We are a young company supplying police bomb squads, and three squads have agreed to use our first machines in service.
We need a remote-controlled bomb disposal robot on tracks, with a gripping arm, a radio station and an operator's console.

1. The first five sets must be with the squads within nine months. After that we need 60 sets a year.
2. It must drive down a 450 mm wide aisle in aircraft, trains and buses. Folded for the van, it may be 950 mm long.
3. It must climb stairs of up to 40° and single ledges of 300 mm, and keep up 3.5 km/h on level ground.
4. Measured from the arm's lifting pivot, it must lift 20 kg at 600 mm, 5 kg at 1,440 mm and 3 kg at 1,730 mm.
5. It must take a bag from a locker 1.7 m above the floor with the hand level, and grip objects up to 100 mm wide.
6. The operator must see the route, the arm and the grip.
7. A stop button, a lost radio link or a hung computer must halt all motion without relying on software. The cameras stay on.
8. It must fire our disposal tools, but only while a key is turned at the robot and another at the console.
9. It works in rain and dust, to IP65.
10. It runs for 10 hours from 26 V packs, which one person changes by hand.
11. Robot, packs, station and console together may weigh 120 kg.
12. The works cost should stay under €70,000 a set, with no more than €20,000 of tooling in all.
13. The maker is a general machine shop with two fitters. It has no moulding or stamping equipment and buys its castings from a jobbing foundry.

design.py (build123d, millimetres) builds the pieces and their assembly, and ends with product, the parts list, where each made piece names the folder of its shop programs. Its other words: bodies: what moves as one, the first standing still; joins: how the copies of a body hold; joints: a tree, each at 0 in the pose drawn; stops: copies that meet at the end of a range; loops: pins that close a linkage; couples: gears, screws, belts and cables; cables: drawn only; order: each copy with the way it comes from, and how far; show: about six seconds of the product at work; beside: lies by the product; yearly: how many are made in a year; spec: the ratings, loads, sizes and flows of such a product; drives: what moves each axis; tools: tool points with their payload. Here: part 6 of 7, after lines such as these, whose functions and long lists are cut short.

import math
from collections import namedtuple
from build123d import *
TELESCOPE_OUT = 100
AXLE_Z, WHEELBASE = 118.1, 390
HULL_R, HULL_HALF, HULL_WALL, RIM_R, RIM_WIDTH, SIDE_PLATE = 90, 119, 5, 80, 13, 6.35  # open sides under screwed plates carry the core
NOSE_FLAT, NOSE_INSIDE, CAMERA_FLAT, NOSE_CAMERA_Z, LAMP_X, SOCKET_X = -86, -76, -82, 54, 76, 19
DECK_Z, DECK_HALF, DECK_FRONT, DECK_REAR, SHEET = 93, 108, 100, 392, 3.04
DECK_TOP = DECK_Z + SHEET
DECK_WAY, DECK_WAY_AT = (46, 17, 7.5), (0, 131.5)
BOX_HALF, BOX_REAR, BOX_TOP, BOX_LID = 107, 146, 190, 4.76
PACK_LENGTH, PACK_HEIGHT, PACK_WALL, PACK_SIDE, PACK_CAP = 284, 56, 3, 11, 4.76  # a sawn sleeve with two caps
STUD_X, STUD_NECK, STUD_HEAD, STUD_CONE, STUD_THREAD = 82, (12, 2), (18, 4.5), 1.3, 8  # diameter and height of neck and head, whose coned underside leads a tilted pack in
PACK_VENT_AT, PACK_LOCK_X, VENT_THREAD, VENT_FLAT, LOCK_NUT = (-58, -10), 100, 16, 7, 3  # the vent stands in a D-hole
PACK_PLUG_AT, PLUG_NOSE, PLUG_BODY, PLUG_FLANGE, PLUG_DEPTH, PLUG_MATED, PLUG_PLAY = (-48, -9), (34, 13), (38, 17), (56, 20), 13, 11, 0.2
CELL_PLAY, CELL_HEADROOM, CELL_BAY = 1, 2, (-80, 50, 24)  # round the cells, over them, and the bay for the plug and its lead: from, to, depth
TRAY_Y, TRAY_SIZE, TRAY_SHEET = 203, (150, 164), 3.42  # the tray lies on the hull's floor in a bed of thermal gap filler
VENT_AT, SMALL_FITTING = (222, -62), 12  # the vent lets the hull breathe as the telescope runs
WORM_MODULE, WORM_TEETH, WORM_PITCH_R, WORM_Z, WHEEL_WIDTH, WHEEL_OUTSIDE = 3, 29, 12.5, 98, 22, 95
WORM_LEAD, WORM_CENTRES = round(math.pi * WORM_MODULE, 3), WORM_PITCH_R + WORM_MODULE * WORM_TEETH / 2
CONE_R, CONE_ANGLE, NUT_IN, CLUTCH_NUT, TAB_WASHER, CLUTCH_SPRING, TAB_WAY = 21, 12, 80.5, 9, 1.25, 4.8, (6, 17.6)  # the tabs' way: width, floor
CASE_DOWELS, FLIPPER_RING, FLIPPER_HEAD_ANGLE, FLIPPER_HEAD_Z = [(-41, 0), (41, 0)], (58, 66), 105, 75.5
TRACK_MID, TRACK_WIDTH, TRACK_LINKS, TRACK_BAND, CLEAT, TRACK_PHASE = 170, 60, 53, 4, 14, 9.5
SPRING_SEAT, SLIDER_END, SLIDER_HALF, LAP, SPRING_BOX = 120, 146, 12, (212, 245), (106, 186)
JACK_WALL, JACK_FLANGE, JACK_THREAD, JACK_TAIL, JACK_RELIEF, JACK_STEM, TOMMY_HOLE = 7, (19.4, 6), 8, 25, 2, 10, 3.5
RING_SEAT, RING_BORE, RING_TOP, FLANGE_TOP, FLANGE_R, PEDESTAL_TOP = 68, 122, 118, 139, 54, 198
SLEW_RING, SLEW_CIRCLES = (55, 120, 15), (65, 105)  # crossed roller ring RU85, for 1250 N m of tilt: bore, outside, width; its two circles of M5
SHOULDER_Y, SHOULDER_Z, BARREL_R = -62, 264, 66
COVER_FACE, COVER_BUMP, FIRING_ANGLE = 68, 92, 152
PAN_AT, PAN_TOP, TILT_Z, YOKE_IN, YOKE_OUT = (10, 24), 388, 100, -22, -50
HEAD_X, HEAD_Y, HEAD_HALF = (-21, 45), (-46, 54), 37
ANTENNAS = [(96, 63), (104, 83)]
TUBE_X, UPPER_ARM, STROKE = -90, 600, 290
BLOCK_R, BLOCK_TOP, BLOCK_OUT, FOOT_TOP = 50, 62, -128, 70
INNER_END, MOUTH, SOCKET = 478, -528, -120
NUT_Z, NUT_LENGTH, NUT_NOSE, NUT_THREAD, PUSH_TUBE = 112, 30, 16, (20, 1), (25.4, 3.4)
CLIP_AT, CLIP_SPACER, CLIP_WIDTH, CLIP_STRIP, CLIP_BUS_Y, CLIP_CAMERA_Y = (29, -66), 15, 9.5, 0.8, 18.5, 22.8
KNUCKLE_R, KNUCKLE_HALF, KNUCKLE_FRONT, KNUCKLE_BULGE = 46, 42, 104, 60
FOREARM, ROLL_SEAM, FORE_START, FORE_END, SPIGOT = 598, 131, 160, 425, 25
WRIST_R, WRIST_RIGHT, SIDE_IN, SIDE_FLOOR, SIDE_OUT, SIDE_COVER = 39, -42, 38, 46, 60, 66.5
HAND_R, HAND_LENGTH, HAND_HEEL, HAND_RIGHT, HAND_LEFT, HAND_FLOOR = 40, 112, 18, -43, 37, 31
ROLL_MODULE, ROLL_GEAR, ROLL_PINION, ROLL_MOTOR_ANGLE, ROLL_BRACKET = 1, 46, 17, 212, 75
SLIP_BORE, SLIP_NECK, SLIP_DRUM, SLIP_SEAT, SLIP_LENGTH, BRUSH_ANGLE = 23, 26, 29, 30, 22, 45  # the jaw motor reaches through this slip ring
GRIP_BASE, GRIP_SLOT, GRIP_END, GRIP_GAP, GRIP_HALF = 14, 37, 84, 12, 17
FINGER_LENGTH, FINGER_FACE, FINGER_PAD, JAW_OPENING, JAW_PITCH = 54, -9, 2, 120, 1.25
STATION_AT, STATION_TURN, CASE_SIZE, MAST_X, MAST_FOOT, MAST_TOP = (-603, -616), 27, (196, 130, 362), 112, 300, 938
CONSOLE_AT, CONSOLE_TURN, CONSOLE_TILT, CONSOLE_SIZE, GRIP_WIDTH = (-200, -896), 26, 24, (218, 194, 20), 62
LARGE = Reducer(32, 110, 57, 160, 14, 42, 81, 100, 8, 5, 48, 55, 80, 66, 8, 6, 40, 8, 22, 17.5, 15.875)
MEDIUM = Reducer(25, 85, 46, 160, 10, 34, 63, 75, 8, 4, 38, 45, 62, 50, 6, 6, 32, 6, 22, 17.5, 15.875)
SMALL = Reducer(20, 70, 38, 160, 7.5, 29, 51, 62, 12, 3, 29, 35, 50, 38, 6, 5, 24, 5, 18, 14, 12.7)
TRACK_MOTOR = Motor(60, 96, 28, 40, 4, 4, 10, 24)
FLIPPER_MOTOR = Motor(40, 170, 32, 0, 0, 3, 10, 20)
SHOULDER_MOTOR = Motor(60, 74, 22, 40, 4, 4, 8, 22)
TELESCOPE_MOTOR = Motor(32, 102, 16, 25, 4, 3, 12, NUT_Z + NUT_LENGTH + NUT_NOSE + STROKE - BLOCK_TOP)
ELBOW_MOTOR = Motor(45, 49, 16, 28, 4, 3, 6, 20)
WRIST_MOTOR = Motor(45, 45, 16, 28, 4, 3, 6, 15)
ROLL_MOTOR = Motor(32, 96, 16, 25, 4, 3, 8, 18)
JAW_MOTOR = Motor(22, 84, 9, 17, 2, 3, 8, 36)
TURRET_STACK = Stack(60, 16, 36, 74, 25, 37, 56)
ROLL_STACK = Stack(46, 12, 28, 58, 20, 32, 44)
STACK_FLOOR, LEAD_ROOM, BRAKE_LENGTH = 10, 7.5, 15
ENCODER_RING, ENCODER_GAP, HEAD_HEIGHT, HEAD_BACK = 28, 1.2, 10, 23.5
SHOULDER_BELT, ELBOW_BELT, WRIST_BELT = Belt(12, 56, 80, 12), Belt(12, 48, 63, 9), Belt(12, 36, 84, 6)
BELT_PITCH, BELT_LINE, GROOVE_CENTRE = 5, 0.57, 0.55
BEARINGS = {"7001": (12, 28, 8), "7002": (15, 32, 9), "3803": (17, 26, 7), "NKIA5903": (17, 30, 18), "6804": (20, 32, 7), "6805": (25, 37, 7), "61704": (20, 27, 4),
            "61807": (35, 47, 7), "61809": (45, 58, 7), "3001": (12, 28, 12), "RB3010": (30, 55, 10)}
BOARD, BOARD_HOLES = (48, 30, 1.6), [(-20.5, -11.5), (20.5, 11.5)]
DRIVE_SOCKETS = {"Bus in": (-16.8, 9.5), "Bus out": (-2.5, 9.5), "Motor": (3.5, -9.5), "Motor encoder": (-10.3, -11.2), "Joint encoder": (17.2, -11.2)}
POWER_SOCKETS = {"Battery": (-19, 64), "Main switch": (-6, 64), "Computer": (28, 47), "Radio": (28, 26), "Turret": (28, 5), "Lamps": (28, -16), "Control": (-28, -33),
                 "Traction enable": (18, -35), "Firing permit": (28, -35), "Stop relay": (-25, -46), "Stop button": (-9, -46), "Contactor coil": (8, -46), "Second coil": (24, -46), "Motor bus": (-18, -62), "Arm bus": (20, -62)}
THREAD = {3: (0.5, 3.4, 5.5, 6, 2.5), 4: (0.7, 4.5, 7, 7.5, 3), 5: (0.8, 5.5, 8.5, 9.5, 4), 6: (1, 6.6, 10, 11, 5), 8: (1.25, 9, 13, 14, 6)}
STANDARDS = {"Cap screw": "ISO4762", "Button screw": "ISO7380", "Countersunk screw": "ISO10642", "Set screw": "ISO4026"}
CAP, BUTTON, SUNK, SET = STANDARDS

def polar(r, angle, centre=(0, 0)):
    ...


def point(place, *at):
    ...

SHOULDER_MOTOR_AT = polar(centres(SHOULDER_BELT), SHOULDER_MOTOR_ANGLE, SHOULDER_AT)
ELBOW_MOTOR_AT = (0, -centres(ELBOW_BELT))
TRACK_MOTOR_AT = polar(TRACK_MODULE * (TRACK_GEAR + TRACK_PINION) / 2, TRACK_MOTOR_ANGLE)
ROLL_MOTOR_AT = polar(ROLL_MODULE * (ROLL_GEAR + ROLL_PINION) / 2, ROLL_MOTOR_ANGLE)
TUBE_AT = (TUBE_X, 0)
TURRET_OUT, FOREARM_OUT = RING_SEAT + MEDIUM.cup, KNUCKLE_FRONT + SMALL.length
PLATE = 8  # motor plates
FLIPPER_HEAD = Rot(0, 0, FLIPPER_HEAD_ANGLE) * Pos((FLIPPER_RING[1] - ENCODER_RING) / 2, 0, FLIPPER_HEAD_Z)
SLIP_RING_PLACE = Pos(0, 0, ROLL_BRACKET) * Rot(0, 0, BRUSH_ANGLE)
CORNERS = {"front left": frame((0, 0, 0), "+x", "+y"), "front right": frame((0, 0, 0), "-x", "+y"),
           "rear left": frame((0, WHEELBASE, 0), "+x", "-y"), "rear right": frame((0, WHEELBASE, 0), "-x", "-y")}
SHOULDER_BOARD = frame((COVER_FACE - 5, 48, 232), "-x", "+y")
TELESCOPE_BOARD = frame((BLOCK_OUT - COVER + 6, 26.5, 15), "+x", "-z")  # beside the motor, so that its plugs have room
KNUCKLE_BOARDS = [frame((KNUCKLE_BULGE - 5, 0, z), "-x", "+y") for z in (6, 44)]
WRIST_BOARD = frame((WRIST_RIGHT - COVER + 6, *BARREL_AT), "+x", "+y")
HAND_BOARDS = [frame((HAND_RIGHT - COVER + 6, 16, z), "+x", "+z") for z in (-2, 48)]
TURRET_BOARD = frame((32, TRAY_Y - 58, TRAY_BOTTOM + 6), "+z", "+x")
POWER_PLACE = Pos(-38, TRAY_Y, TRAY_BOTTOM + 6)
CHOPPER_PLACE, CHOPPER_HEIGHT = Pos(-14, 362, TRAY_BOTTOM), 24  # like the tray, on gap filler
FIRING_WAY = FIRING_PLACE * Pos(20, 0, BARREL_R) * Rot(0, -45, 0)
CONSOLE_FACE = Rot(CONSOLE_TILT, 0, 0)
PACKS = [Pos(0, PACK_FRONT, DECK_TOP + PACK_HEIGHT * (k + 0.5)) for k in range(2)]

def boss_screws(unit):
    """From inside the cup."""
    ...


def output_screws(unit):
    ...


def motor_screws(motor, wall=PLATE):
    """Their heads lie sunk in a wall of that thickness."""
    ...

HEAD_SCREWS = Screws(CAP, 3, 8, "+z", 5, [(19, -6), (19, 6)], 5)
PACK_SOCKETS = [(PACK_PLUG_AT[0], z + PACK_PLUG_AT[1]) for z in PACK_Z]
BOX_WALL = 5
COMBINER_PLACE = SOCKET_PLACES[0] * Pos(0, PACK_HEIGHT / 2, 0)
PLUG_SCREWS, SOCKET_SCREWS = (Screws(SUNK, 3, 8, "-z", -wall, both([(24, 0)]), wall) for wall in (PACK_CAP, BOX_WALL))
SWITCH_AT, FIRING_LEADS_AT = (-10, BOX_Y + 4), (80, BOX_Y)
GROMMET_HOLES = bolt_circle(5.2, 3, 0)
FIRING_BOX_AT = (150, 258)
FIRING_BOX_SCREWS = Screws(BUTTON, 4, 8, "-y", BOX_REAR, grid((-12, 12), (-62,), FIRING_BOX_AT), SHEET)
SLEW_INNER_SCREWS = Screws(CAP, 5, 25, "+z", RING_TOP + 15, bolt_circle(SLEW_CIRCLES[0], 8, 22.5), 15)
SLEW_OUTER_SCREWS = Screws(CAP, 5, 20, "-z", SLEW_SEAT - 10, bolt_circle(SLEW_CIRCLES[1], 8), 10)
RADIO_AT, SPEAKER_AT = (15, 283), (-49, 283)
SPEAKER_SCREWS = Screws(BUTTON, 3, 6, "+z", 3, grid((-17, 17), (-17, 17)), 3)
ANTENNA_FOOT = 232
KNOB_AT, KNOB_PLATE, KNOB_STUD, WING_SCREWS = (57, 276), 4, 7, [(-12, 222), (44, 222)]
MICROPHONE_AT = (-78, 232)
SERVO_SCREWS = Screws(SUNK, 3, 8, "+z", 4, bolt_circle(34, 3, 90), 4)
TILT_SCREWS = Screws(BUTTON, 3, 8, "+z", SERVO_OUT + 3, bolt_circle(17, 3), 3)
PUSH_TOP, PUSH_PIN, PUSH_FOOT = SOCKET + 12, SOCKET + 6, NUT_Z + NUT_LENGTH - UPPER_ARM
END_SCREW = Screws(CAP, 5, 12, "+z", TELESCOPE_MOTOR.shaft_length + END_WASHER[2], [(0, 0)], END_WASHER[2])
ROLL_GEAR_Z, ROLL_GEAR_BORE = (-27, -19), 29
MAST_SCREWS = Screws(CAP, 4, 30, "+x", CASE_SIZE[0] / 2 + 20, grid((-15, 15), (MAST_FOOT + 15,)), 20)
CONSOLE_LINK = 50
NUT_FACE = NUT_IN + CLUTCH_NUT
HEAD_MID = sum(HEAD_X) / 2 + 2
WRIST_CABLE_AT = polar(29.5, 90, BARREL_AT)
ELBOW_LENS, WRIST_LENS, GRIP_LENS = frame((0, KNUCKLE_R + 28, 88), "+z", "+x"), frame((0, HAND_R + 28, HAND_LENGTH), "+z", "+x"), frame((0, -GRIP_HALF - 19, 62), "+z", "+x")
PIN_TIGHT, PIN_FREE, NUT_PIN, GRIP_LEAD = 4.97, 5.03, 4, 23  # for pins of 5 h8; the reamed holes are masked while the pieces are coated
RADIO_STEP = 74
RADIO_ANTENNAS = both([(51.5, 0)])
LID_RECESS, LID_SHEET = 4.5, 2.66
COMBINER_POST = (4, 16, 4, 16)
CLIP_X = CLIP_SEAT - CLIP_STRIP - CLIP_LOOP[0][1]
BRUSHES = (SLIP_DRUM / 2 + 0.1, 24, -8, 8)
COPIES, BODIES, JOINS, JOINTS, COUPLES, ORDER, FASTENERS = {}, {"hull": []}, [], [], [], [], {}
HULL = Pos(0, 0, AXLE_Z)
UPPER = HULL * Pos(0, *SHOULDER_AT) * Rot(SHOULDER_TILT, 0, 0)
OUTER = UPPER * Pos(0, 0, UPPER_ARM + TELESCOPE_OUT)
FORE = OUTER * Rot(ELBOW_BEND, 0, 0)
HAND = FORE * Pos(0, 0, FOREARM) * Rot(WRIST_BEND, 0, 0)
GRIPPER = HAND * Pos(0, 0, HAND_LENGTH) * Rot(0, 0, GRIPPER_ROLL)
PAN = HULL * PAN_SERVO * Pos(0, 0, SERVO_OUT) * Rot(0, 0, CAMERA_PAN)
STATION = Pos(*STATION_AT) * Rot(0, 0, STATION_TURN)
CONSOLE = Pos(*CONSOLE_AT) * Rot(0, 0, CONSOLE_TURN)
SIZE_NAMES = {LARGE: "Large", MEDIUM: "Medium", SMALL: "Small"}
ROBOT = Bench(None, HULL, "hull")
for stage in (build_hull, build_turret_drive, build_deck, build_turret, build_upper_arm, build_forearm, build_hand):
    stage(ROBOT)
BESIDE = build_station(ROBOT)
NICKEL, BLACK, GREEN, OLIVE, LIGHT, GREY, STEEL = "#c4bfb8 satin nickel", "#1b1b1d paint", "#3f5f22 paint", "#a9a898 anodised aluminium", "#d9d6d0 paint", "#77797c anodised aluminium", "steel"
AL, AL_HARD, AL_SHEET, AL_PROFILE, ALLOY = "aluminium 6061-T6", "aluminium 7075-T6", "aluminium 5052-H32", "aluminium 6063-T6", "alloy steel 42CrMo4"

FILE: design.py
MADE = {
    ("aluminium A356", GREEN): ["Hull"],
    (AL, GREEN): ["Side plate", "Deck lid"],
    (AL, NICKEL): ["Power box", "Power box lid", "Battery cap", "Battery plug cap", "Turret ring", "Turret cover", "Antenna bracket", "Shoulder block", "Shoulder cover", "Tube foot", "Cable strip",
                   "Elbow housing", "Elbow cover", "Elbow block", "Elbow block cover", "Roll neck", "Forearm collar", "Wrist barrel", "Barrel cover", "Side housing", "Side cover",
                   "Elbow camera case", "Hand housing", "Hand cover", "Wrist camera case", "Roll collar", "Hub cap", "Spring lid"],
    (AL_HARD, NICKEL): ["Tool holder"],
    (AL_PROFILE, NICKEL): ["Battery shell", "Inner tube", "Outer tube", "Forearm tube"],
    (AL, BLACK): ["Pedestal", "Turret housing", "Service lid", "Finger plate", "Mast clamp", "Console housing", "Grip lid"],
    (AL, LIGHT): ["Pan base", "Camera yoke", "Yoke cover", "Camera head", "Camera head cover", "Radio head", "Radio lid"],
    (AL_HARD, OLIVE): ["Flipper arm", "Slider", "Flipper frame", "Idler wheel", "Sprocket hub", "Sprocket disc"],
    (AL_HARD, GREY): ["Gripper body", "Gripper cap", "Load hook", "Gripper camera case", "Inner link", "Finger"],
    (AL, "aluminium"): ["Electronics tray", "Gear case", "Gear case lid", "Track motor bracket", "Turret flange", "Shoulder motor plate", "Elbow motor plate", "Roll bracket", "Push tube", "Screw guard", "Bearing retainer",
                        "Turret guard tube", "Shoulder guard tube", "Elbow guard tube", "Forearm guard tube", "Wrist guard tube"],
    (AL_HARD, "aluminium"): ["Shoulder pulley", "Elbow pulley", "Wrist pulley", "Shoulder motor pulley", "Elbow motor pulley", "Wrist motor pulley", "Pulley flange", "Roll shaft",
                             "Large reducer sleeve", "Medium reducer sleeve", "Small reducer sleeve"],
    (ALLOY, STEEL): ["Flipper shaft", "Track shaft", "Worm", "Track gear", "Track pinion", "Shaft washer", "Bearing spacer",
                     "Turret rotor shaft", "Forearm rotor shaft", "Roll gear", "Roll pinion", "Thrust washer"],
    (ALLOY, "blackened steel"): ["Frame pin", "Outer link"],
    ("stainless steel 303", "stainless steel"): ["Idler axle", "Jack screw"],
    ("phosphor bronze", "bronze"): ["Jaw nut"],
    ("bakelite", "#6b4423 plastic"): ["Guard nose"],
    ("acetal (POM)", "black plastic"): ["Upper rail", "Lower rail", "Slide pad", "Right grip", "Left grip"],
    ("rubber NBR", "black rubber"): ["Wiper", "Finger pad"],
    (AL_SHEET, BLACK): ["Console hood"],
    ("FR4", "green plastic"): ["Drive board", "Power board"],
}


def bought(name, grams, finish=STEEL, material="steel", **more):
    return {"bought": name, "grams": grams, "finish": finish, "material": material, **more}


def thread(male, d, pitch, start, end, at=(0, 0)):
    return {"male": male, "d": d, "pitch": pitch, "from": [*at, start], "to": [*at, end]}


PIECES = {name: {"folder": name.lower().replace(" ", "_"), "material": material, "finish": finish} for (material, finish), names in MADE.items() for name in names}
PIECES["Flipper shaft"]["threads"] = [thread(True, 40, 1.5, 80, NUT_FACE + 1)]
PIECES["Jack screw"]["threads"] = [thread(True, JACK_THREAD, THREAD[JACK_THREAD][0], -JACK_FLANGE[1] - JACK_TAIL, -JACK_FLANGE[1] - JACK_RELIEF)]
PIECES["Flipper arm"]["threads"] = [{**thread(False, JACK_THREAD, THREAD[JACK_THREAD][0], 0, 0), "from": [SPRING_BOX[0], 0, TRACK_MID], "to": [SPRING_BOX[0] + JACK_WALL, 0, TRACK_MID]}]
PIECES["Push tube"]["threads"] = [thread(False, *NUT_THREAD, PUSH_FOOT, PUSH_FOOT + NUT_NOSE + 2, TUBE_AT)]
# Cap screws are of class 12.9, zinc flake coated; the others are A2-70
PIECES.update({name: {"bought": f"{STANDARDS[s.kind]} M{s.d}x{s.length}", "finish": "zinc steel" if s.kind == CAP else "stainless steel"} for name, s in FASTENERS.items()})
PIECES.update({name: {"bought": "ISO2338 " + name[4:]} for name in COPIES if name.startswith("Pin ")})
# Each worm runs between two angular contact bearings; the motor's pilot closes them, over a shim that is left out
for number, (bore, d, width) in BEARINGS.items():
    kind = {"7": f"angular contact ball bearing {number} A", "3": f"double-row ball bearing {number}-2RS", "N": f"needle roller and ball bearing {number}",
            "R": f"crossed roller bearing {number} UU"}.get(number[0], f"ball bearing {number}-2RS")
    for ring, share in (("inner", 0.35), ("outer", 0.65)):
        PIECES[f"Bearing {number} {ring}"] = {"bought": f"BEARING {number}"} if len(number) == 4 and number[0] == "6" else \
            bought(f"{kind}, {bore} x {d} x {width}", round(share * 0.004 * (d * d - bore * bore) * width))
for unit, grams in ((LARGE, (480, 190, 220, 560, 480)), (MEDIUM, (200, 100, 120, 250, 220)), (SMALL, (110, 60, 70, 160, 110))):
    name, size = f"strain wave reducer {unit.ratio}:1, high-torque cup component set of size {unit.size}", SIZE_NAMES[unit]
    ring, width = f"flanged crossed roller bearing with lip seal for a cup set of size {unit.size}, {unit.d} mm", unit.length - unit.cup
    PIECES.update({f"{size} circular spline": bought(name, grams[0], "blackened steel"), f"{size} flexspline": bought(name, grams[1]), f"{size} wave generator": bought(name, grams[2]),
                   f"{size} output bearing": bought(ring, grams[3], "blackened steel"),
                   f"{size} output ring": bought(ring, grams[4], threads=output_screws(unit).threads(width) + boss_screws(unit).threads(width))})
for ring, screws, grams in (("inner", SLEW_INNER_SCREWS, 380), ("outer", SLEW_OUTER_SCREWS, 620)):
    PIECES[f"Slewing ring {ring}"] = bought("crossed roller bearing RU85 UU, 55 x 120 x 15, sealed", grams, threads=screws.threads(SLEW_RING[2]))
for label, kind, name, grams in (
        ("Track", TRACK_MOTOR, "flat brushless motor 24 V 320 W, 0.78 N m, with planetary gearbox 16:1, spring brake and encoder", 1400),
        ("Flipper", FLIPPER_MOTOR, "brushless motor 24 V 150 W, 0.45 N m, with planetary gearbox 33:1, spring brake and encoder", 1100),
        ("Shoulder", SHOULDER_MOTOR, "brushless motor 24 V 200 W, 0.55 N m at 8 A, with spring brake and encoder", 850),
        ("Telescope", TELESCOPE_MOTOR, "brushless motor 24 V 75 W, 0.085 N m, with planetary gearbox 14:1, ball screw 12 x 4, thrust bearings, spring brake and absolute multi-turn encoder", 750),
        ("Elbow", ELBOW_MOTOR, "brushless motor 24 V 100 W, 0.31 N m, with spring brake and encoder", 380),
        ("Wrist", WRIST_MOTOR, "flat brushless motor 24 V 60 W, 0.2 N m, with spring brake and encoder", 330),
        ("Roll", ROLL_MOTOR, "brushless motor 24 V 40 W, 0.05 N m, with planetary gearbox 190:1 on two ball bearings, spring brake and absolute multi-turn encoder", 380),
        ("Jaw", JAW_MOTOR, "brushless motor 24 V 30 W, 0.017 N m, with planetary gearbox 190:1, M8 spindle, needle thrust bearings and encoder", 190)):
    share = 0.45 if kind is TELESCOPE_MOTOR else 0.15
    holes = motor_screws(kind, 7 if kind is JAW_MOTOR else PLATE).threads() if kind.count else []
    PIECES.update({f"{label} motor": bought(name, round((1 - share) * grams), "blackened steel", threads=holes), f"{label} motor shaft": bought(name, round(share * grams))})
PIECES["Jaw motor shaft"]["threads"] = [thread(True, 8, JAW_PITCH, 4, JAW_MOTOR.shaft_length)]
PIECES["Telescope motor shaft"]["threads"] = END_SCREW.threads()
PIECES["Ball nut"] = bought(PIECES["Telescope motor"]["bought"], 90, threads=[thread(True, *NUT_THREAD, PUSH_FOOT, PUSH_FOOT + NUT_NOSE)])
for label, stack, rating, grams in (("Turret", TURRET_STACK, "100 W, 0.72 N m", 220), ("Forearm", ROLL_STACK, "50 W, 0.37 N m", 100)):
    name, brake = f"frameless brushless motor 24 V {rating}, with Hall sensors", f"spring brake 24 V, {stack.brake} mm, hollow, with incremental encoder"
    PIECES.update({f"{label} stator": bought(name, round(0.75 * grams), "copper"), f"{label} rotor": bought(name, round(0.25 * grams)),
                   f"{label} brake": bought(brake, round(0.8 * grams), "blackened steel", threads=HEAD_SCREWS.moved(Pos(0, 0, BRAKE_LENGTH)).threads()), f"{label} brake disc": bought(brake, 20)})
for label, belt in (("Shoulder", SHOULDER_BELT), ("Elbow", ELBOW_BELT), ("Wrist", WRIST_BELT)):
    PIECES[f"{label} belt"] = bought(f"timing belt HTD {belt.teeth * BELT_PITCH}-5M-{belt.width}", round(belt.teeth * belt.width / 50), "black rubber", "rubber")
ANTENNA = "spring antenna 50 ohm, M8 foot"
SERVO, SLIP_RING = "servo actuator 12 V 4 W, 1 N m, with self-locking gear, encoder and slip ring", "through-bore slip ring, 23 mm, 14 ways, 2 A"
LAMP, NOSE, CAMERA, ZOOM = "LED lamp 12 V 5 W", "panel camera 12 V 2 W", "camera 12 V 3 W with LED ring", "zoom camera 30x, 12 V 6 W, with LED ring"
PLASTIC, RUBBER = dict(finish="black plastic", material="ABS"), dict(finish="black rubber", material="rubber NBR")
PIECES.update({
    "Standoff": {"bought": "STANDOFF M3x6"},
    "Nut M5": {"bought": "ISO4032 M5", "finish": "stainless steel"}, "Nut pin": bought("hardened dowel pin ISO 8734 4 m6 x 22", 2),

    # The links are of plastic and only their cleats of rubber; the track is closed round the wheels by its last pin
    "Track": bought("modular belt (track chain), pitch 27.2, 60 wide, 53 pinned links with guide lugs and rubber cleats", 1100, "#151515 rubber", "rubber"),
    "Gear key": bought("parallel key DIN 6885 A 5x5x14", 2), "Hub key": bought("parallel key DIN 6885 A 6x6x28", 7),
    "Roll key": bought("parallel key DIN 6885 A 2x2x8", 0.2), "Roll bush": bought("wrapped plain bearing bush ISO 3547, 8 x 10 x 6, lined with bronze and PTFE", 1.2),
    "Disc spring": bought("disc spring 70 x 40.5 x 4, 5.6 high, 16 kN at 0.8", 80),
    "Clutch nut": bought("shaft nut KM8, M40x1.5", 85, threads=[thread(False, 40, 1.5, NUT_FACE - CLUTCH_NUT, NUT_FACE)]),
    "Tab washer": bought("tab washer MB8", 11),
    "Worm wheel": bought("throated worm wheel, module 3, 29 teeth, right hand, CuAl10Ni, with its cone and recess to order", 560, "bronze", "bronze"),
    "Tension spring": bought("die spring ISO 10243, red, 20 x 32 free, 168 N/mm", 30, "#c0281e paint"),
    "Shaft seal": bought("lip seal 45 x 58 x 7, NBR", 12, **RUBBER), "Track shaft seal": bought("lip seal 24 x 32 x 4, NBR", 3, **RUBBER), "Roll seal": bought("lip seal 35 x 42 x 4, NBR", 4, **RUBBER),
    "End cap": bought("sealing end cap 20 x 4, NBR on steel", 2, **RUBBER),
    "Large V-ring": bought("V-ring seal 16 A, FKM", 1, "black rubber", "rubber FKM"), "Small V-ring": bought("V-ring seal 13 A, FKM", 1, "black rubber", "rubber FKM"),
    "Input spacer": bought("inner-ring spacer 25 x 28 x 2", 2), "Wrist input spacer": bought("inner-ring spacer 20 x 22 x 4.5", 2),
    "End washer": bought("large washer ISO 7093 M5", 1.5), "Pad shim": bought("laminated peel shim 32 x 22 x 1, self-adhesive", 2.5, "stainless steel"),
    "Flipper encoder ring": bought("absolute magnetic encoder ring 58 x 66", 18),
    "Computer": bought("embedded computer 12 V 20 W with Ethernet switch, two CAN ports, video encoder and tilt sensor", 420, "aluminium", "aluminium"),
    "Traction controller": bought("two-axis brushless controller 24 V 2 x 25 A, CAN, with brake outputs, enable input and switchable terminator", 130, "aluminium", "aluminium"),
    "Contactor": bought("contactor 24 V 100 A with auxiliary contact", 160, **PLASTIC), "Fuse holder": bought("fuse holder, two ways, with fuses of 60 A and 7.5 A", 45, **PLASTIC),
    "Stop relay": bought("two-channel safety relay 24 V for a networked stop sender, with a permit contact, opens 0.1 s after its last telegram", 90, **PLASTIC),
    "Stop sender": bought("two-channel safety sender 5 V for an emergency stop button and a permit input, on the network", 20, **PLASTIC),
    "Console radio": bought("mesh radio module 5 V 3 W with its own antenna", 25, **PLASTIC),
    "Console socket": bought("sealed socket for charging and Ethernet, M12 x 1", 12, threads=[thread(True, SMALL_FITTING, 1, 0, -10)], **PLASTIC),
    "Arming switch": bought("key switch, two contacts, sealed, M12 x 1", 15, "stainless steel", threads=[thread(True, SMALL_FITTING, 1, 0, -10)]),
    "Fire button": bought("push button under a sprung guard, two contacts, sealed, M12 x 1", 10, threads=[thread(True, SMALL_FITTING, 1, 0, -10)], **PLASTIC),
    "Hull vent": bought("membrane vent plug IP67, M12 x 1", 8, "stainless steel", threads=[thread(True, SMALL_FITTING, 1, 0, -6)]),
    "Lock nut": bought("lock nut M16 x 1, 19 across flats", 3, "brass", "brass", threads=[thread(False, VENT_THREAD, 1, 0, LOCK_NUT)]),
    "Pack handle": bought("strap handle, 200 between its holes", 45, **RUBBER),
    "Star knob": bought("star knob 20 mm with stud M5 x 7", 6, threads=[thread(True, 5, 0.8, 0, -KNOB_STUD)], **PLASTIC),
    "Wing screw": bought("wing screw M4, 20 mm", 3, "stainless steel", threads=[thread(True, 4, 0.7, 0, -3)]),
    "Microphone": bought("waterproof microphone 5 V, 10 mm", 2, **PLASTIC), "Square lamp": bought(CAMERA, 18, "aluminium", "aluminium"),
    "Main switch": bought("main switch 24 V 5 A, sealed, M16 x 1", 25, threads=[thread(True, 16, 1, 0, -12)], **PLASTIC),
    "Grommet": bought("sealing grommet 12 mm for three leads of 2.5", 1, **RUBBER), "Edge liner": bought("oval grommet 46 x 17", 2, **RUBBER),
    "Cable clip": bought("cable P-clip 6.4, 9.5 wide, for M3", 0.4, "black plastic", "PA6"), "Clip spacer": bought("round spacer 3.2 x 6 x 15", 0.8, "aluminium", "aluminium"),
    "Camera bush": bought("cable bush 5.5 x 4 x 12", 0.2, "black plastic", "PA6"), "Console bush": bought("cable bush 7 x 5 x 6", 0.2, "black plastic", "PA6"),
    "Wrist bush": bought("cable bush 12 x 10 x 8", 0.3, "black plastic", "PA6"), "Radio bush": bought("cable bush 14 x 12 x 3", 0.2, "black plastic", "PA6"),
    "Hatch seal": bought("closed-cell EPDM sponge cord 2.5, as a closed ring", 2, "black rubber", "foam"),
    "Gap pad": bought("thermal gap pad 14 x 6 x 1, self-adhesive", 0.3, "#8a8d90 rubber", "silicone"),
    "Tray gap pad": bought("thermal gap pad 14 x 6 x 1.5, self-adhesive", 0.4, "#8a8d90 rubber", "silicone"),
    "Vent plug": bought("membrane vent plug, M16 x 1 with a flat", 3, threads=[thread(True, VENT_THREAD, 1, -PACK_CAP + 1, -PACK_CAP - LOCK_NUT - 1)], **PLASTIC),
    "Battery plug": bought("flanged blind-mate battery plug, two poles, 80 A, keyed and sealed", 35, threads=PLUG_SCREWS.threads(4), **PLASTIC),
    "Battery socket": bought("flanged blind-mate battery socket, two poles, 80 A, keyed and sealed", 30, threads=SOCKET_SCREWS.threads(4), **PLASTIC),
    "Battery combiner": bought("battery combiner 26 V 80 A for two packs, with back-to-back MOSFETs and precharge", 55, "aluminium", "aluminium", threads=SOCKET_SCREWS.threads()),
    "Brake chopper": bought("brake chopper 31 V 25 A, with its resistor for 4 kJ", 150, "aluminium", "aluminium"),
    "Cell pack": bought("lithium-ion pack 26 V 40 Ah in a glass-fibre wrap, with 60 A fuse, protection circuit and thermistor", 5200, "#2a4f9a plastic", "PVC"),
    "Pack stud": bought("mushroom stud 18 mm, M5 x 8", 7, "stainless steel", threads=[thread(True, 5, 0.8, 0, -STUD_THREAD)]), "Pack lug": bought("latch keeper, two holes", 6, "stainless steel"),
    "Lamp": bought(LAMP, 45, "#2b3a24 paint", "aluminium"), "Lamp lens": bought(LAMP, 3, "white plastic", "PC"),
    "Socket": bought("panel socket IP68 with cap, 24 mm", 35, "#d8d4c4 paint", "aluminium"),
    "Nose camera": bought(NOSE, 50, "aluminium", "aluminium"), "Nose lens": bought(NOSE, 3, **PLASTIC),
    "Lamp ring": bought(CAMERA, 15, "aluminium", "aluminium"), "Camera": bought(CAMERA, 40, **PLASTIC),
    "Zoom lamp ring": bought(ZOOM, 30, "aluminium", "aluminium"), "Zoom camera": bought(ZOOM, 220, **PLASTIC),
    "Gripper camera": bought("camera 12 V 2 W, 24 mm", 30, **PLASTIC),
    "Encoder head": bought("absolute magnetic encoder 5 V, read head", 4, **PLASTIC),
    "Large encoder ring": bought("absolute magnetic encoder ring 16 x 28", 8), "Small encoder ring": bought("absolute magnetic encoder ring 12.7 x 28", 9),
    "Servo case": bought(SERVO, 90, "blackened steel", threads=SERVO_SCREWS.threads()), "Servo output": bought(SERVO, 25, threads=TILT_SCREWS.threads()),
    "Slip ring": bought(SLIP_RING, 12, **PLASTIC), "Slip ring rotor": bought(SLIP_RING, 20, "brass", "brass"),
    "Speaker": bought("loudspeaker 8 ohm 2 W, 36 mm, waterproof", 20, threads=SPEAKER_SCREWS.threads(3), **PLASTIC),
    "Radio module": bought("mesh radio module 12 V 12 W with network switch and audio amplifier", 130, NICKEL, "aluminium"),
    "Antenna spring": bought(ANTENNA, 50, "stainless steel", threads=[thread(True, 8, 1.25, 0, -16)]), "Antenna": bought(ANTENNA, 20, **PLASTIC),
    "Firing sockets": bought("twin sealed tool socket", 40, **PLASTIC),
    "Firing box": bought("tool firing unit, three channels, with its own battery, an arming key, and a permit relay that opens and shorts the firing line", 380, threads=FIRING_BOX_SCREWS.threads(), **PLASTIC),
    "Station case": bought("hard case with radio station and battery", 7500, "#2e2d32 plastic", "PP", threads=MAST_SCREWS.threads()),
    "Mast": bought("telescopic mast with inner lead, M10 stud", 260, "#232226 paint", "aluminium", threads=[thread(True, 10, 1.5, MAST_TOP, MAST_TOP + 9)]),
    "Station radio": bought("mesh radio module 12 V 12 W, bare", 90, "aluminium", "aluminium"),
    "Station antenna": bought("rod antenna 50 ohm, M8 foot", 45, threads=[thread(True, 8, 1.25, 0, -9)], **PLASTIC),
    "Touchscreen": bought("capacitive panel computer 12 V 15 W with battery, charger and network switch", 750, "#1c2330 plastic", "glass"),
    "Joystick": bought("three-axis Hall joystick 5 V, M30 x 1.5", 90, threads=[thread(True, 30, 1.5, 0, -10)], **PLASTIC),
    "Stop button": bought("emergency stop button, two contacts, M16 x 1", 20, "#d0261c plastic", "ABS", threads=[thread(True, 16, 1, 0, -9)]),
})

PIECES["Jaw nut"]["threads"] = [thread(False, JAW_MOTOR.shaft, JAW_PITCH, 5, -5)]


CABLES = []


def cable(d, *runs, finish="black rubber"):
    """Each run is a body, a frame, and corners in that frame; the corners are rounded to a radius of 3.2 d."""
    corners = [(body, (place * Pos(*at)).position) for body, place, *points in runs for at in points]
    ways = [(b - a).normalized() for (_, a), (_, b) in zip(corners, corners[1:])]
    through = []
    for (body, at), before, after in zip(corners, [ways[0], *ways], [*ways, ways[-1]]):
        lead = 3.2 * d * math.tan(math.radians(before.get_angle(after)) / 2)
        for end, along in [(at - before * lead, before), (at + after * lead, after)] if lead > 0.1 else [(at, after)]:
            through.append([body, [round(v, 2) for v in end], [round(v, 4) for v in along]])
    CABLES.append({"d": d, "finish": finish, "through": through})


def hull(*points):
    return "hull", HULL, *points


def turret(*points):
    return "turret", HULL, *points


def upper(*points):
    return "shoulder", UPPER, *points


def outer(*points):
    return "telescope", OUTER, *points


def knuckle(*points):
    return "elbow", FORE, *points


def forearm(*points):
    return "forearm", FORE, *points


def hand(*points):
    return "wrist", HAND, *points


def plug(board, name, height, sockets=DRIVE_SOCKETS):
    """A point on a board's socket, or so high above it."""
    return point(board, *sockets[name], BOARD[2] + height)


def into(board, name, height, sockets=DRIVE_SOCKETS):
    return plug(board, name, height, sockets), plug(board, name, 0, sockets)


def out_of(*socket):
    return into(*socket)[::-1]


def power(name, height):
    return out_of(POWER_PLACE, name, height, POWER_SOCKETS)


COIL_TURNS, COIL_RADII = 14, (19, 21)  # so many turns that it still lies clear of the guard at full stroke


def coil(start):
    """The coiled length round the screw's guard, from the side of +y and back to it; its upper half goes with the outer tube."""
    low, high, count = FOOT_TOP + 70 + start, UPPER_ARM + TELESCOPE_OUT + SOCKET - 70 + start, 6 * COIL_TURNS
    corners = [polar(1 / math.cos(math.pi / 6), 90 - 60 * k) for k in range(count)]
    points = [(TUBE_X + COIL_RADII[0] * u, COIL_RADII[1] * v, low + (high - low) * k / (count - 1)) for k, (u, v) in enumerate(corners)]
    return upper(*points[:count // 2]), ("telescope", UPPER, *points[count // 2:])


def through_clip(y):
    """From the telescope out past the elbow's belt, and through the clip."""
    z = CLIP_AT[1]
    return (TUBE_X - 9, y, z - 32), (CLIP_X, y, z - 14), (CLIP_X, y, z + 10), (-130, y - 8, z + 32)


RED, BLUE, GREY_LEAD = "#b3261c rubber", "#27509a rubber", "#8a8d90 rubber"
FLOOR_Z, RISER_Y, LOOP_Y, WAY_Y = -75, 108, 262, DECK_WAY_AT[1]
COMPUTER_FRONT, COMPUTER_REAR, COMPUTER_SIDE = TRAY_Y - 13, TRAY_Y + 71, 7
CONTROLLER_TOP, CONTACTOR_TOP, RELAY_TOP, MIDDLE = HULL_HALF - 20, HULL_HALF - 40, 32 - HULL_HALF, WHEELBASE / 2


def forward(x, z):
    """Down behind the front track motors, to pass under them."""
    return (x, RISER_Y, z), (x, RISER_Y, FLOOR_Z)


def up_turret(x, y):
    return (x, y, FLOOR_Z), (x, y, 0)


# Batteries, fuses, main switch and contactors; the 8 mm cables are flat twin leads of 2 x 10 mm2, drawn round at their thickness
# Every lead from the deck lies in a loop, so that the lid can be lifted and its plugs reached
(PLUG_X, LOWER_Z), (_, UPPER_Z), STRAP_Y = *PACK_SOCKETS, BOX_REAR - BOX_WALL - PLUG_DEPTH - 1
for place in PACKS:  # its slack lets the cap be drawn off the sleeve with the plug on it
    cable(8, ("hull", HULL * place, *[(x, 9, PACK_PLUG_AT[1]) for x in (PLUG_X + PLUG_BODY[0] / 2, -16)], (10, 17, 12), (36, 17, -9), (CELL_BAY[1], 17, -9)), finish=RED)
for x in (PLUG_X - 14, PLUG_X - 4):  # straps of 2 x 8 from the two poles of each socket to the combiner
    for z, reach in ((LOWER_Z, 20), (UPPER_Z, -20)):
        cable(2, hull((x, STRAP_Y, z), (x, STRAP_Y, z + reach)), finish="copper")
POST = point(COMBINER_PLACE, COMBINER_POST[1], 10, PLUG_DEPTH + 5)
cable(8, hull(POST, (-6, 114, POST[2]), (-6, 114, DECK_TOP + 30)), finish=RED)
cable(8, hull((18, 115, LOWER_Z), (38, 115, LOWER_Z)), finish=RED)
cable(8, hull((38, WAY_Y, 126), (10, WAY_Y, 126), (10, WAY_Y, 45), (10, LOOP_Y, 45), (10, LOOP_Y, -14), (10, MIDDLE, -14), (CONTACTOR_TOP, MIDDLE, -14)), finish=RED)
cable(4, hull((-16, 121, LOWER_Z), (-16, 134, LOWER_Z), (-16, 134, 74), (-68, 200, 74), (-30, LOOP_Y + 20, 74), (-57, LOOP_Y + 20, 20), *power("Battery", 50)[::-1]), finish=RED)
cable(3, hull((*SWITCH_AT, BOX_TOP - 30), (*SWITCH_AT, 66), (-60, 196, 66), (-20, LOOP_Y + 14, 66), (-44, LOOP_Y + 20, 10), *power("Main switch", 50)[::-1]), finish=RED)
cable(3, hull((38, 126.5, 106), (17, 126.5, 106), (17, 126.5, 58), (17, LOOP_Y - 30, 58), (-30, LOOP_Y - 30, 58), (-30, LOOP_Y - 30, 30), *power("Contactor coil", 107)[::-1]), finish=RED)

# The stop circuit: the button in the tail, the stop relay with its network line, and the second contactor's coil. Each coil's lead has two more cores, for its auxiliary contact
cable(2, hull(*power("Stop button", 57), (-50, 285, -20), (-50, 285, FLOOR_Z), (-50, WHEELBASE + 10, FLOOR_Z), (-50, WHEELBASE + 66, -24), (-50, WHEELBASE + 66, 0), (7 - LAMP_X, WHEELBASE + 66, 0)), finish=RED)
cable(3, hull(*power("Stop relay", 63), (-64, MIDDLE - 6, -14), (RELAY_TOP, MIDDLE - 6, -14)), finish=RED)
cable(3, hull((RELAY_TOP, MIDDLE + 5, -14), (-70, MIDDLE + 5, -14), (-70, MIDDLE + 5, -35), (-3, MIDDLE + 5, -35), (-3, MIDDLE + 5, -56), (COMPUTER_SIDE, MIDDLE + 5, -56)), finish=BLUE)
cable(3, hull(*power("Second coil", 48), (40, 180, -29), (62, MIDDLE - 9, -19), (CONTACTOR_TOP, MIDDLE - 9, -19)), finish=RED)

# Traction: the bus goes from controller to controller, and on to the chopper. So does a lead with the CAN pair and the enable line: front left, front right, rear right, rear left.
# Each corner has leads for its two motors and for its flipper's encoder
for way_out in (-1, 1):
    cable(8, hull((CONTACTOR_TOP, MIDDLE + 6 * way_out, 14), (53, MIDDLE + 6 * way_out, 14), (53, MIDDLE + 58 * way_out, 14), (CONTROLLER_TOP, MIDDLE + 58 * way_out, 14)), finish=RED)
    cable(8, hull((CONTROLLER_TOP, MIDDLE + 26 * way_out, 0), (-CONTROLLER_TOP, MIDDLE + 26 * way_out, 0)), finish=RED)
cable(3, hull((70, COMPUTER_FRONT, -53), (70, 158, -53), (70, 158, -14), (CONTROLLER_TOP, 158, -14)), finish=BLUE)
cable(3, hull((CONTROLLER_TOP, MIDDLE - 33, 0), (-CONTROLLER_TOP, MIDDLE - 33, 0)), finish=BLUE)
cable(3, hull((-CONTROLLER_TOP, MIDDLE - 33, 10), (-78, MIDDLE - 33, 10), (-78, MIDDLE + 33, 10), (-CONTROLLER_TOP, MIDDLE + 33, 10)), finish=BLUE)
cable(3, hull((-CONTROLLER_TOP, MIDDLE + 33, 0), (CONTROLLER_TOP, MIDDLE + 33, 0)), finish=BLUE)
cable(2, hull(*power("Traction enable", 46), (-72, 167, -31), (-84, 167, -14), (-CONTROLLER_TOP, 167, -14)), finish=RED)
cable(5, hull(point(CHOPPER_PLACE, -14, -21, 6), (-28, 328, -79), (-68, 312, -79), (-68, 281, -79), (-68, 281, -32), (-72, 254, -10), (-CONTROLLER_TOP, 254, -10)), finish=RED)
for corner in CORNERS.values():
    (x, y), groove = TRACK_MOTOR_AT, FLIPPER_HEAD_Z + 1.25
    cable(6, ("hull", HULL * corner, (x + TRACK_MOTOR.d / 2, y, 30), (126, y, 30), (126, -10, 70), (126, -10, CONTROLLER_TOP)))
    cable(4, ("hull", HULL * corner, (163, 18.3 - WORM_CENTRES, WORM_Z + 8), (163, -21, WORM_Z + 8)))
    cable(2, ("hull", HULL * corner, point(FLIPPER_HEAD, HEAD_BACK, 0, 1.25), (*polar(69, FLIPPER_HEAD_ANGLE), groove), (10, 73, groove), (116, 73, groove), (150, 16, 84), (150, 16, CONTROLLER_TOP)), finish=GREY_LEAD)

# Computer, lamps, hull cameras and sockets
cable(3, hull(*power("Computer", 20), (COMPUTER_SIDE, *plug(POWER_PLACE, "Computer", 20, POWER_SOCKETS)[1:])), finish=RED)
cable(3, hull(*power("Control", 37), (18, 172, -40.4), (18, 172, -62), (18, COMPUTER_FRONT, -62)), finish=BLUE)
cable(3, hull(*power("Lamps", 23), (-7, 150, -54.4), *forward(-20, -54.4), (-36, -16, FLOOR_Z), (-40, -60, -28), (-44, -72, -4), (11.9 - LAMP_X, -72, -1)), finish=RED)
cable(3, hull((11.9 - LAMP_X, -72, 1), (-40, -72, 22), (40, -72, 22), (LAMP_X - 11.9, -72, 1)), finish=RED)
cable(3, hull(*power("Lamps", 23), (2, 284, -45), (2, 284, FLOOR_Z), (34, 326, FLOOR_Z), (36, WHEELBASE + 16, FLOOR_Z), (40, WHEELBASE + 60, -28), (44, WHEELBASE + 72, -4), (LAMP_X - 11.9, WHEELBASE + 72, -1)), finish=RED)
for x, lane in ((-SOCKET_X, 57), (SOCKET_X, 65)):
    cable(3, hull((lane, COMPUTER_FRONT, -62), (lane, RISER_Y + 20, -62), (lane, RISER_Y - 8, FLOOR_Z - 4), (lane - 4, 0, FLOOR_Z - 4), (x, -52, -46), (x, -52, 0), (x, NOSE_FLAT + 16, 0)), finish=BLUE)
cable(3, hull((61, COMPUTER_FRONT, -62), (61, RISER_Y + 20, -62), (61, RISER_Y - 8, FLOOR_Z - 4), (57, 0, FLOOR_Z - 4), (0, -50, -40), (0, -50, NOSE_CAMERA_Z), (0, CAMERA_FLAT + 22, NOSE_CAMERA_Z)), finish=BLUE)
cable(3, hull((40, COMPUTER_REAR, -70), (40, 296, -70), (24, 326, -70), (24, WHEELBASE + 10, -70), (0, WHEELBASE + 48, -36), (0, WHEELBASE + 48, 0), (0, WHEELBASE - NOSE_FLAT - 22, 0)), finish=BLUE)

# The arm's bus: from behind the contactors, at full section as far as the power board's fuse; then from drive board to drive board
cable(8, hull(*power("Motor bus", 65), (-CONTROLLER_TOP, *plug(POWER_PLACE, "Motor bus", 65, POWER_SOCKETS)[1:])), finish=RED)
cable(5, hull(*power("Arm bus", 38), *into(TURRET_BOARD, "Bus in", 38)))
cable(5, hull(*out_of(TURRET_BOARD, "Bus out", 38), *forward(14, -39.4), *up_turret(3, 2.5)),
      turret((3, 2.5, RING_TOP), (3, 4, 226), (30, 30.4, 222.5), plug(SHOULDER_BOARD, "Bus in", 0)))
cable(5, turret(*out_of(SHOULDER_BOARD, "Bus out", 42), (18, -30, 221), (80, -30, 221), (78, SHOULDER_Y + 1, SHOULDER_Z + 2), (62, SHOULDER_Y + 1, SHOULDER_Z + 2)),
      upper((-48, 1, 2), (-70.5, 1, 2), *into(TELESCOPE_BOARD, "Bus in", 53)))
cable(5, upper(*out_of(TELESCOPE_BOARD, "Bus out", 24), (TUBE_X - 2, 20.5, 42), (TUBE_X - 2, 20.5, FOOT_TOP + 56)), *coil(12),
      outer((TUBE_X - 9, CLIP_BUS_Y, SOCKET - 14), *through_clip(CLIP_BUS_Y), (-130, 1, 1)), ("elbow", OUTER, (-48, 1, 1)),
      knuckle((-10, -1, 0), *into(KNUCKLE_BOARDS[0], "Bus in", 40)))
cable(4, knuckle(*out_of(KNUCKLE_BOARDS[0], "Bus out", 30), *into(KNUCKLE_BOARDS[1], "Bus in", 30)))
cable(4, knuckle(*out_of(KNUCKLE_BOARDS[1], "Bus out", 30), (2, 0, 33), (2, 0, 48)),
      forearm((2, 0, FOREARM_OUT), (2, 0, 300), (-10, -17.6, 400), *into(WRIST_BOARD, "Bus in", 28.5)))
cable(4, forearm(*out_of(WRIST_BOARD, "Bus out", 21), (-9, -2.5, WRIST_CABLE_AT[1]), (60.5, -2.5, WRIST_CABLE_AT[1]), (61, -2, FOREARM + 1)), ("wrist", FORE, (16, -2, FOREARM + 1)),
      hand((-14, -1, 0), *into(HAND_BOARDS[0], "Bus in", 12)))
cable(4, hand(*out_of(HAND_BOARDS[0], "Bus out", 20), *into(HAND_BOARDS[1], "Bus in", 20)))

# Each arm motor has a black lead for its phases and its brake, and a thin one for its Hall sensors and its encoder; each joint's encoder has a grey one,
# and so has the serial output of the multi-turn encoders of telescope and gripper
cable(4, hull((25, 0, 39), (30, 0, 34.8), (50, 0, 34.8), (48, 26, 6), (48, 26, FLOOR_Z), (35, RISER_Y, FLOOR_Z), (35, RISER_Y, -45.4), *into(TURRET_BOARD, "Motor", 32)))
cable(2, hull((25.4, 11.8, 22), (40, 18, 22), (40, 18, FLOOR_Z + 5), (26, RISER_Y, FLOOR_Z + 5), (26, RISER_Y, -55.4), *into(TURRET_BOARD, "Motor encoder", 22)))
cable(2, hull((19, 10, 11), (19, 24, 11), (19, 24, FLOOR_Z + 8), (45, RISER_Y, FLOOR_Z + 8), (45, RISER_Y, -52.4), *into(TURRET_BOARD, "Joint encoder", 25)), finish=GREY_LEAD)
cable(5, turret((5, SHOULDER_MOTOR_AT[0] + 2, SHOULDER_MOTOR_AT[1] - 30), *into(SHOULDER_BOARD, "Motor", 56)))
cable(2, turret((-40, SHOULDER_MOTOR_AT[0], SHOULDER_MOTOR_AT[1] - 26.5), *into(SHOULDER_BOARD, "Motor encoder", 101)))
cable(2, turret((60, SHOULDER_Y - 19, SHOULDER_Z + 10), (60, SHOULDER_Y - 19, 288), (56, -20, 288), (56, 50, 262), (54, 62, 250), plug(SHOULDER_BOARD, "Joint encoder", 0)), finish=GREY_LEAD)
cable(3, upper((TUBE_X - 5, 15.2, -10), (TUBE_X - 8, 24, -6), *into(TELESCOPE_BOARD, "Motor", 21)))
cable(2, upper((TUBE_X - 11.2, 5.6, -34), (-110, 10, -26), *into(TELESCOPE_BOARD, "Motor encoder", 14)))
cable(2, upper((TUBE_X - TELESCOPE_MOTOR.d / 2, 0, -30), (-116, 0, -28), (-116, 8, -14), *into(TELESCOPE_BOARD, "Joint encoder", 9)), finish=GREY_LEAD)
cable(3, outer((-91, -22.5, ELBOW_MOTOR_AT[1]), (-91, -33, ELBOW_MOTOR_AT[1]), (-112, -30, -68), (-129, -12, -52), (-129, -2.5, -2)), ("elbow", OUTER, (-48, -2.5, -2)),
      knuckle((0, 3, -2), *into(KNUCKLE_BOARDS[0], "Motor", 30)))
cable(2, outer((-52, -19, ELBOW_MOTOR_AT[1]), (-52, -29, ELBOW_MOTOR_AT[1]), (-114, -27, ELBOW_MOTOR_AT[1] - 6), (-130, -16, -60), (-130, -4.5, 0.5)), ("elbow", OUTER, (-48, -4.5, 0.5)),
      knuckle((-8, 0, 4.5), *into(KNUCKLE_BOARDS[0], "Motor encoder", 22)))
cable(2, outer((-125, -19, 10), (-127, -19, 22), (-128, -2, 22), (-128, -2, 3.5)), ("elbow", OUTER, (-48, -2, 3.5)),
      knuckle((-14, 3, 2), *into(KNUCKLE_BOARDS[0], "Joint encoder", 22)), finish=GREY_LEAD)
cable(3, knuckle((20.5, 0, 79), (23.5, 0, 75.5), (39, 0, 75.5), (39, 28, 72), (26, 28, 53.5), *into(KNUCKLE_BOARDS[1], "Motor", 27)))
cable(2, knuckle((23.5, -5, 60), *into(KNUCKLE_BOARDS[1], "Motor encoder", 15)))
cable(2, knuckle((23.5, 7, 49), (33, 8, 49), *into(KNUCKLE_BOARDS[1], "Joint encoder", 13)), finish=GREY_LEAD)
for d, name in ((3, "Motor"), (2, "Motor encoder")):
    cable(d, forearm((SIDE_IN - WRIST_MOTOR.length, *plug(WRIST_BOARD, name, 0)[1:]), plug(WRIST_BOARD, name, 0)))
cable(2, forearm((59, 10, FOREARM + 19), (59, 21, FOREARM + 14), (59, 21, 540), (59, 1, WRIST_CABLE_AT[1] - 2.5), (-12, 1, WRIST_CABLE_AT[1] - 2.5), (-22, 10, 460), *into(WRIST_BOARD, "Joint encoder", 16)), finish=GREY_LEAD)
cable(3, hand((ROLL_MOTOR_AT[0], ROLL_MOTOR_AT[1] + ROLL_MOTOR.d / 2, 22), (ROLL_MOTOR_AT[0], 13, 22), (-14, 25.5, 21), *into(HAND_BOARDS[0], "Motor", 25)))
cable(2, hand((*ROLL_MOTOR_AT, ROLL_BRACKET - ROLL_MOTOR.length), (*ROLL_MOTOR_AT, -38), (ROLL_MOTOR_AT[0], 20, -38), *into(HAND_BOARDS[0], "Motor encoder", 14)))
cable(2, hand((-20, ROLL_MOTOR_AT[1], ROLL_BRACKET - ROLL_MOTOR.length), (-20, ROLL_MOTOR_AT[1], -36), (-20, 20, -36), (-20, 30, -16), *into(HAND_BOARDS[0], "Joint encoder", 19)), finish=GREY_LEAD)
cable(3, hand(*out_of(HAND_BOARDS[1], "Motor", 22), (-6, 24, 43), *[point(SLIP_RING_PLACE, 20, 4, z - SLIP_LENGTH) for z in (-10, 0)]))
cable(2, hand(*out_of(HAND_BOARDS[1], "Motor encoder", 18), (-8, 29, 43), (20, 25, 43), *[point(SLIP_RING_PLACE, 20, -4, z - SLIP_LENGTH) for z in (-10, 0)]))
DRUM_END = ROLL_BRACKET - HAND_LENGTH - SLIP_LENGTH
for d, y in ((3, 2), (2, -2)):  # the jaw motor's leads loop from its back to the drum
    cable(d, ("gripper", GRIPPER, (-6.5, y, GRIP_SLOT - 7 - JAW_MOTOR.length), (-6.5, y, DRUM_END - 10), (12.8, y, DRUM_END - 10), (12.8, y, DRUM_END)))

# Radio, with its own 12 V, that of the cameras with one more core for the camera head's servos, and its network line; from there the camera lines, loudspeaker and microphone
RADIO_Y, RADIO_Z = RADIO_AT
cable(3, hull(*power("Turret", 30), *forward(-6, -47.4), *up_turret(-4.3, -1.6)),
      turret((-4.3, -1.6, RING_TOP), (-2, -2, 228), (57, 2, 238), (57, RADIO_Y - 3, RADIO_Z - 2), (COVER_FACE, RADIO_Y - 3, RADIO_Z - 2)), finish=RED)

cable(3, hull(*power("Radio", 55), *forward(-1, -22.4), *up_turret(-1, -4.5)),
      turret((-1, -4.5, RING_TOP), (1, -4.5, 232), (57, 7, 242), (57, RADIO_Y, RADIO_Z - 3.5), (COVER_FACE, RADIO_Y, RADIO_Z - 3.5)), finish=RED)
cable(3, hull((9, COMPUTER_FRONT, -53), *forward(6, -53), (6, RISER_Y - 30, FLOOR_Z - 5), (3.2, -3.4, FLOOR_Z - 5), (3.2, -3.4, 0)),
      turret((3.2, -3.4, RING_TOP), (5, -1, 234), (57, 12, 246), (57, RADIO_Y + 3, RADIO_Z - 2), (COVER_FACE, RADIO_Y + 3, RADIO_Z - 2)), finish=BLUE)
for y, at in zip((22, 30), ANTENNAS):
    cable(2.5, turret((COVER_FACE + 8, y, RADIO_Z - 37), (COVER_FACE + 9, y + 4, ANTENNA_FOOT - 27), (*at, ANTENNA_FOOT - 27), (*at, ANTENNA_FOOT - 16)))
cable(2, turret((COVER_FACE, RADIO_Y - 1, RADIO_Z + 4), (60, RADIO_Y - 1, RADIO_Z + 4), (60, -24, 292), (73, -38, 286), (COVER_BUMP - 12, *SPEAKER_AT)), finish=GREY_LEAD)
cable(2, turret((COVER_FACE, RADIO_Y, RADIO_Z), (61, RADIO_Y, RADIO_Z), (61, -22, 250), (70, -58, 232), (72, *MICROPHONE_AT), (COVER_BUMP - 8, *MICROPHONE_AT)), finish=GREY_LEAD)
cable(2.5, turret((COVER_FACE, RADIO_Y + 3, RADIO_Z + 2), (58, RADIO_Y + 3, RADIO_Z + 2), (58, 12, 332), (*PAN_AT, 332), (*PAN_AT, PAN_TOP - 24)), finish=BLUE)
cable(2.5, ("camera pan", PAN, (0, 0, 0), (0, 0, 13), (-38, 0, 13), (-38, 0, TILT_Z - 21)), finish=BLUE)
cable(2.5, ("camera tilt", PAN, (HEAD_X[0], 0, TILT_Z), (HEAD_MID - 14.5, 0, TILT_Z)), finish=BLUE)
cable(3, turret((COVER_FACE, RADIO_Y - 3.5, RADIO_Z + 1.5), (56, RADIO_Y - 3.5, RADIO_Z + 1.5), (66, SHOULDER_Y + 2, SHOULDER_Z - 3), (50, SHOULDER_Y + 2, SHOULDER_Z - 3)),
      upper((-48, 1, -3.5), (-67, 1, -3.5), (-69, 28, 2), (TUBE_X + 3.5, 20.5, 40), (TUBE_X + 3.5, 20.5, FOOT_TOP + 50)), *coil(0),
      outer((TUBE_X - 9, CLIP_CAMERA_Y, SOCKET - 12), *through_clip(CLIP_CAMERA_Y), (-130, 3, -3.5)), ("elbow", OUTER, (-48, 3, -3.5)),
      knuckle((-20, 4, 1), (-2, 18, 30), (-2, KNUCKLE_R + 28, 30), (-2, KNUCKLE_R + 28, 58)), finish=BLUE)
cable(3, knuckle((2, KNUCKLE_R + 28, 58), (2, KNUCKLE_R + 28, 30), (2, 30, 30), (-2.5, 0, 30), (-2.5, 0, 48)),
      forearm((-2.5, 0, FOREARM_OUT), (-2.5, 0, 300), (-14, 12, 400), (-14, 12, 452), (-14, 2, WRIST_CABLE_AT[1] + 2), (61, 2, WRIST_CABLE_AT[1] + 2), (61, 2, FOREARM - 1)),
      ("wrist", FORE, (16, 2, FOREARM - 1)), hand((-13, 1, 2), (-12, 12, 28), (-14, 15, 58), (-2, 27, 58), (-2, 58, 58), (-2, 60, HAND_LENGTH - 30)), finish=BLUE)
cable(3, hand((2, 60, HAND_LENGTH - 30), (2, 58, 58), (2, 27, 58), point(SLIP_RING_PLACE, 21, BRUSHES[3], -17)), finish=BLUE)
cable(1, ("gripper", GRIPPER, (0, -11.9, ROLL_GEAR_Z[0] - 0.3), (0, -11.9, GRIP_LEAD), (0, GRIP_LENS.position.Y, GRIP_LEAD), (0, GRIP_LENS.position.Y, 30)), finish=BLUE)


def from_firing_box(shift, hole, above, below):
    """From the firing box through one hole of the grommet, into the power box."""
    x, (u, v) = FIRING_BOX_AT[0] + shift, (a + b for a, b in zip(FIRING_LEADS_AT, GROMMET_HOLES[hole]))
    return (x, BOX_REAR + SHEET, 212), (x, v, 212), (u, v, above), (u, v, below)


# The firing box has its own battery. Its leads: control from the computer, the permit from the stop circuit, and the firing line to the sockets on the turret, where a tool's own lead is plugged in
cable(2.5, hull(*from_firing_box(-4, 1, 206, 156), (1, 135, 156), (1, 135, 78), (44, LOOP_Y + 20, 78), (30, LOOP_Y + 24, -56), (30, COMPUTER_REAR, -56)))
cable(2.5, hull(*from_firing_box(0, 0, 202, 146), (3, 126.5, 146), (3, 126.5, 36), (0, LOOP_Y - 30, 36), (-22, 200, 10), (-22, 180, -56), *power("Firing permit", 14)[::-1]), finish=RED)
cable(2.5, hull(*from_firing_box(4, 2, 206, 152), (-3, 128, 152), (-3, 128, 50), (-8, LOOP_Y - 50, 50), (-12, LOOP_Y - 50, 22), *forward(-12, 22), *up_turret(-2.6, 3.8)),
      turret((-2.6, 3.8, RING_TOP), (-1, 1, 222), (24, -4, 222), (28, -30, 229), (24, -70, 222), (22, -99, 240), point(FIRING_WAY, 0, 0, -28), point(FIRING_WAY, 0, 0, 0)))

# Station and console
cable(4, ("hull", STATION, (CASE_SIZE[0] / 2 + 4, 36, 270), (MAST_X + 4, 36, 270), (MAST_X, 36, MAST_FOOT + 56), (MAST_X, 10, MAST_FOOT + 60)))
cable(4, ("hull", STATION, (MAST_X, 0, MAST_TOP + 9), (MAST_X, 0, MAST_TOP + 24)))
for x, _ in RADIO_ANTENNAS:
    cable(2, ("hull", STATION * Pos(MAST_X, 0, MAST_TOP), (math.copysign(27, x), 0, 55), (x, 0, 55), (x, 0, RADIO_STEP - 9)))


def from_panel(side, shift, *points):
    """From the console's computer through a bush into a grip."""
    edge, y, z = CONSOLE_SIZE[0] / 2, CONSOLE_LINK + shift[0], 9 + shift[1]
    cable(2, ("hull", CONSOLE * CONSOLE_FACE, (side * (edge - 17), y, z), (side * (edge + 22), y, z)), ("hull", CONSOLE, *[(side * x, y, z) for x, y, z in points]), finish=GREY_LEAD)


UNIT_TOP = LID_RECESS + 10
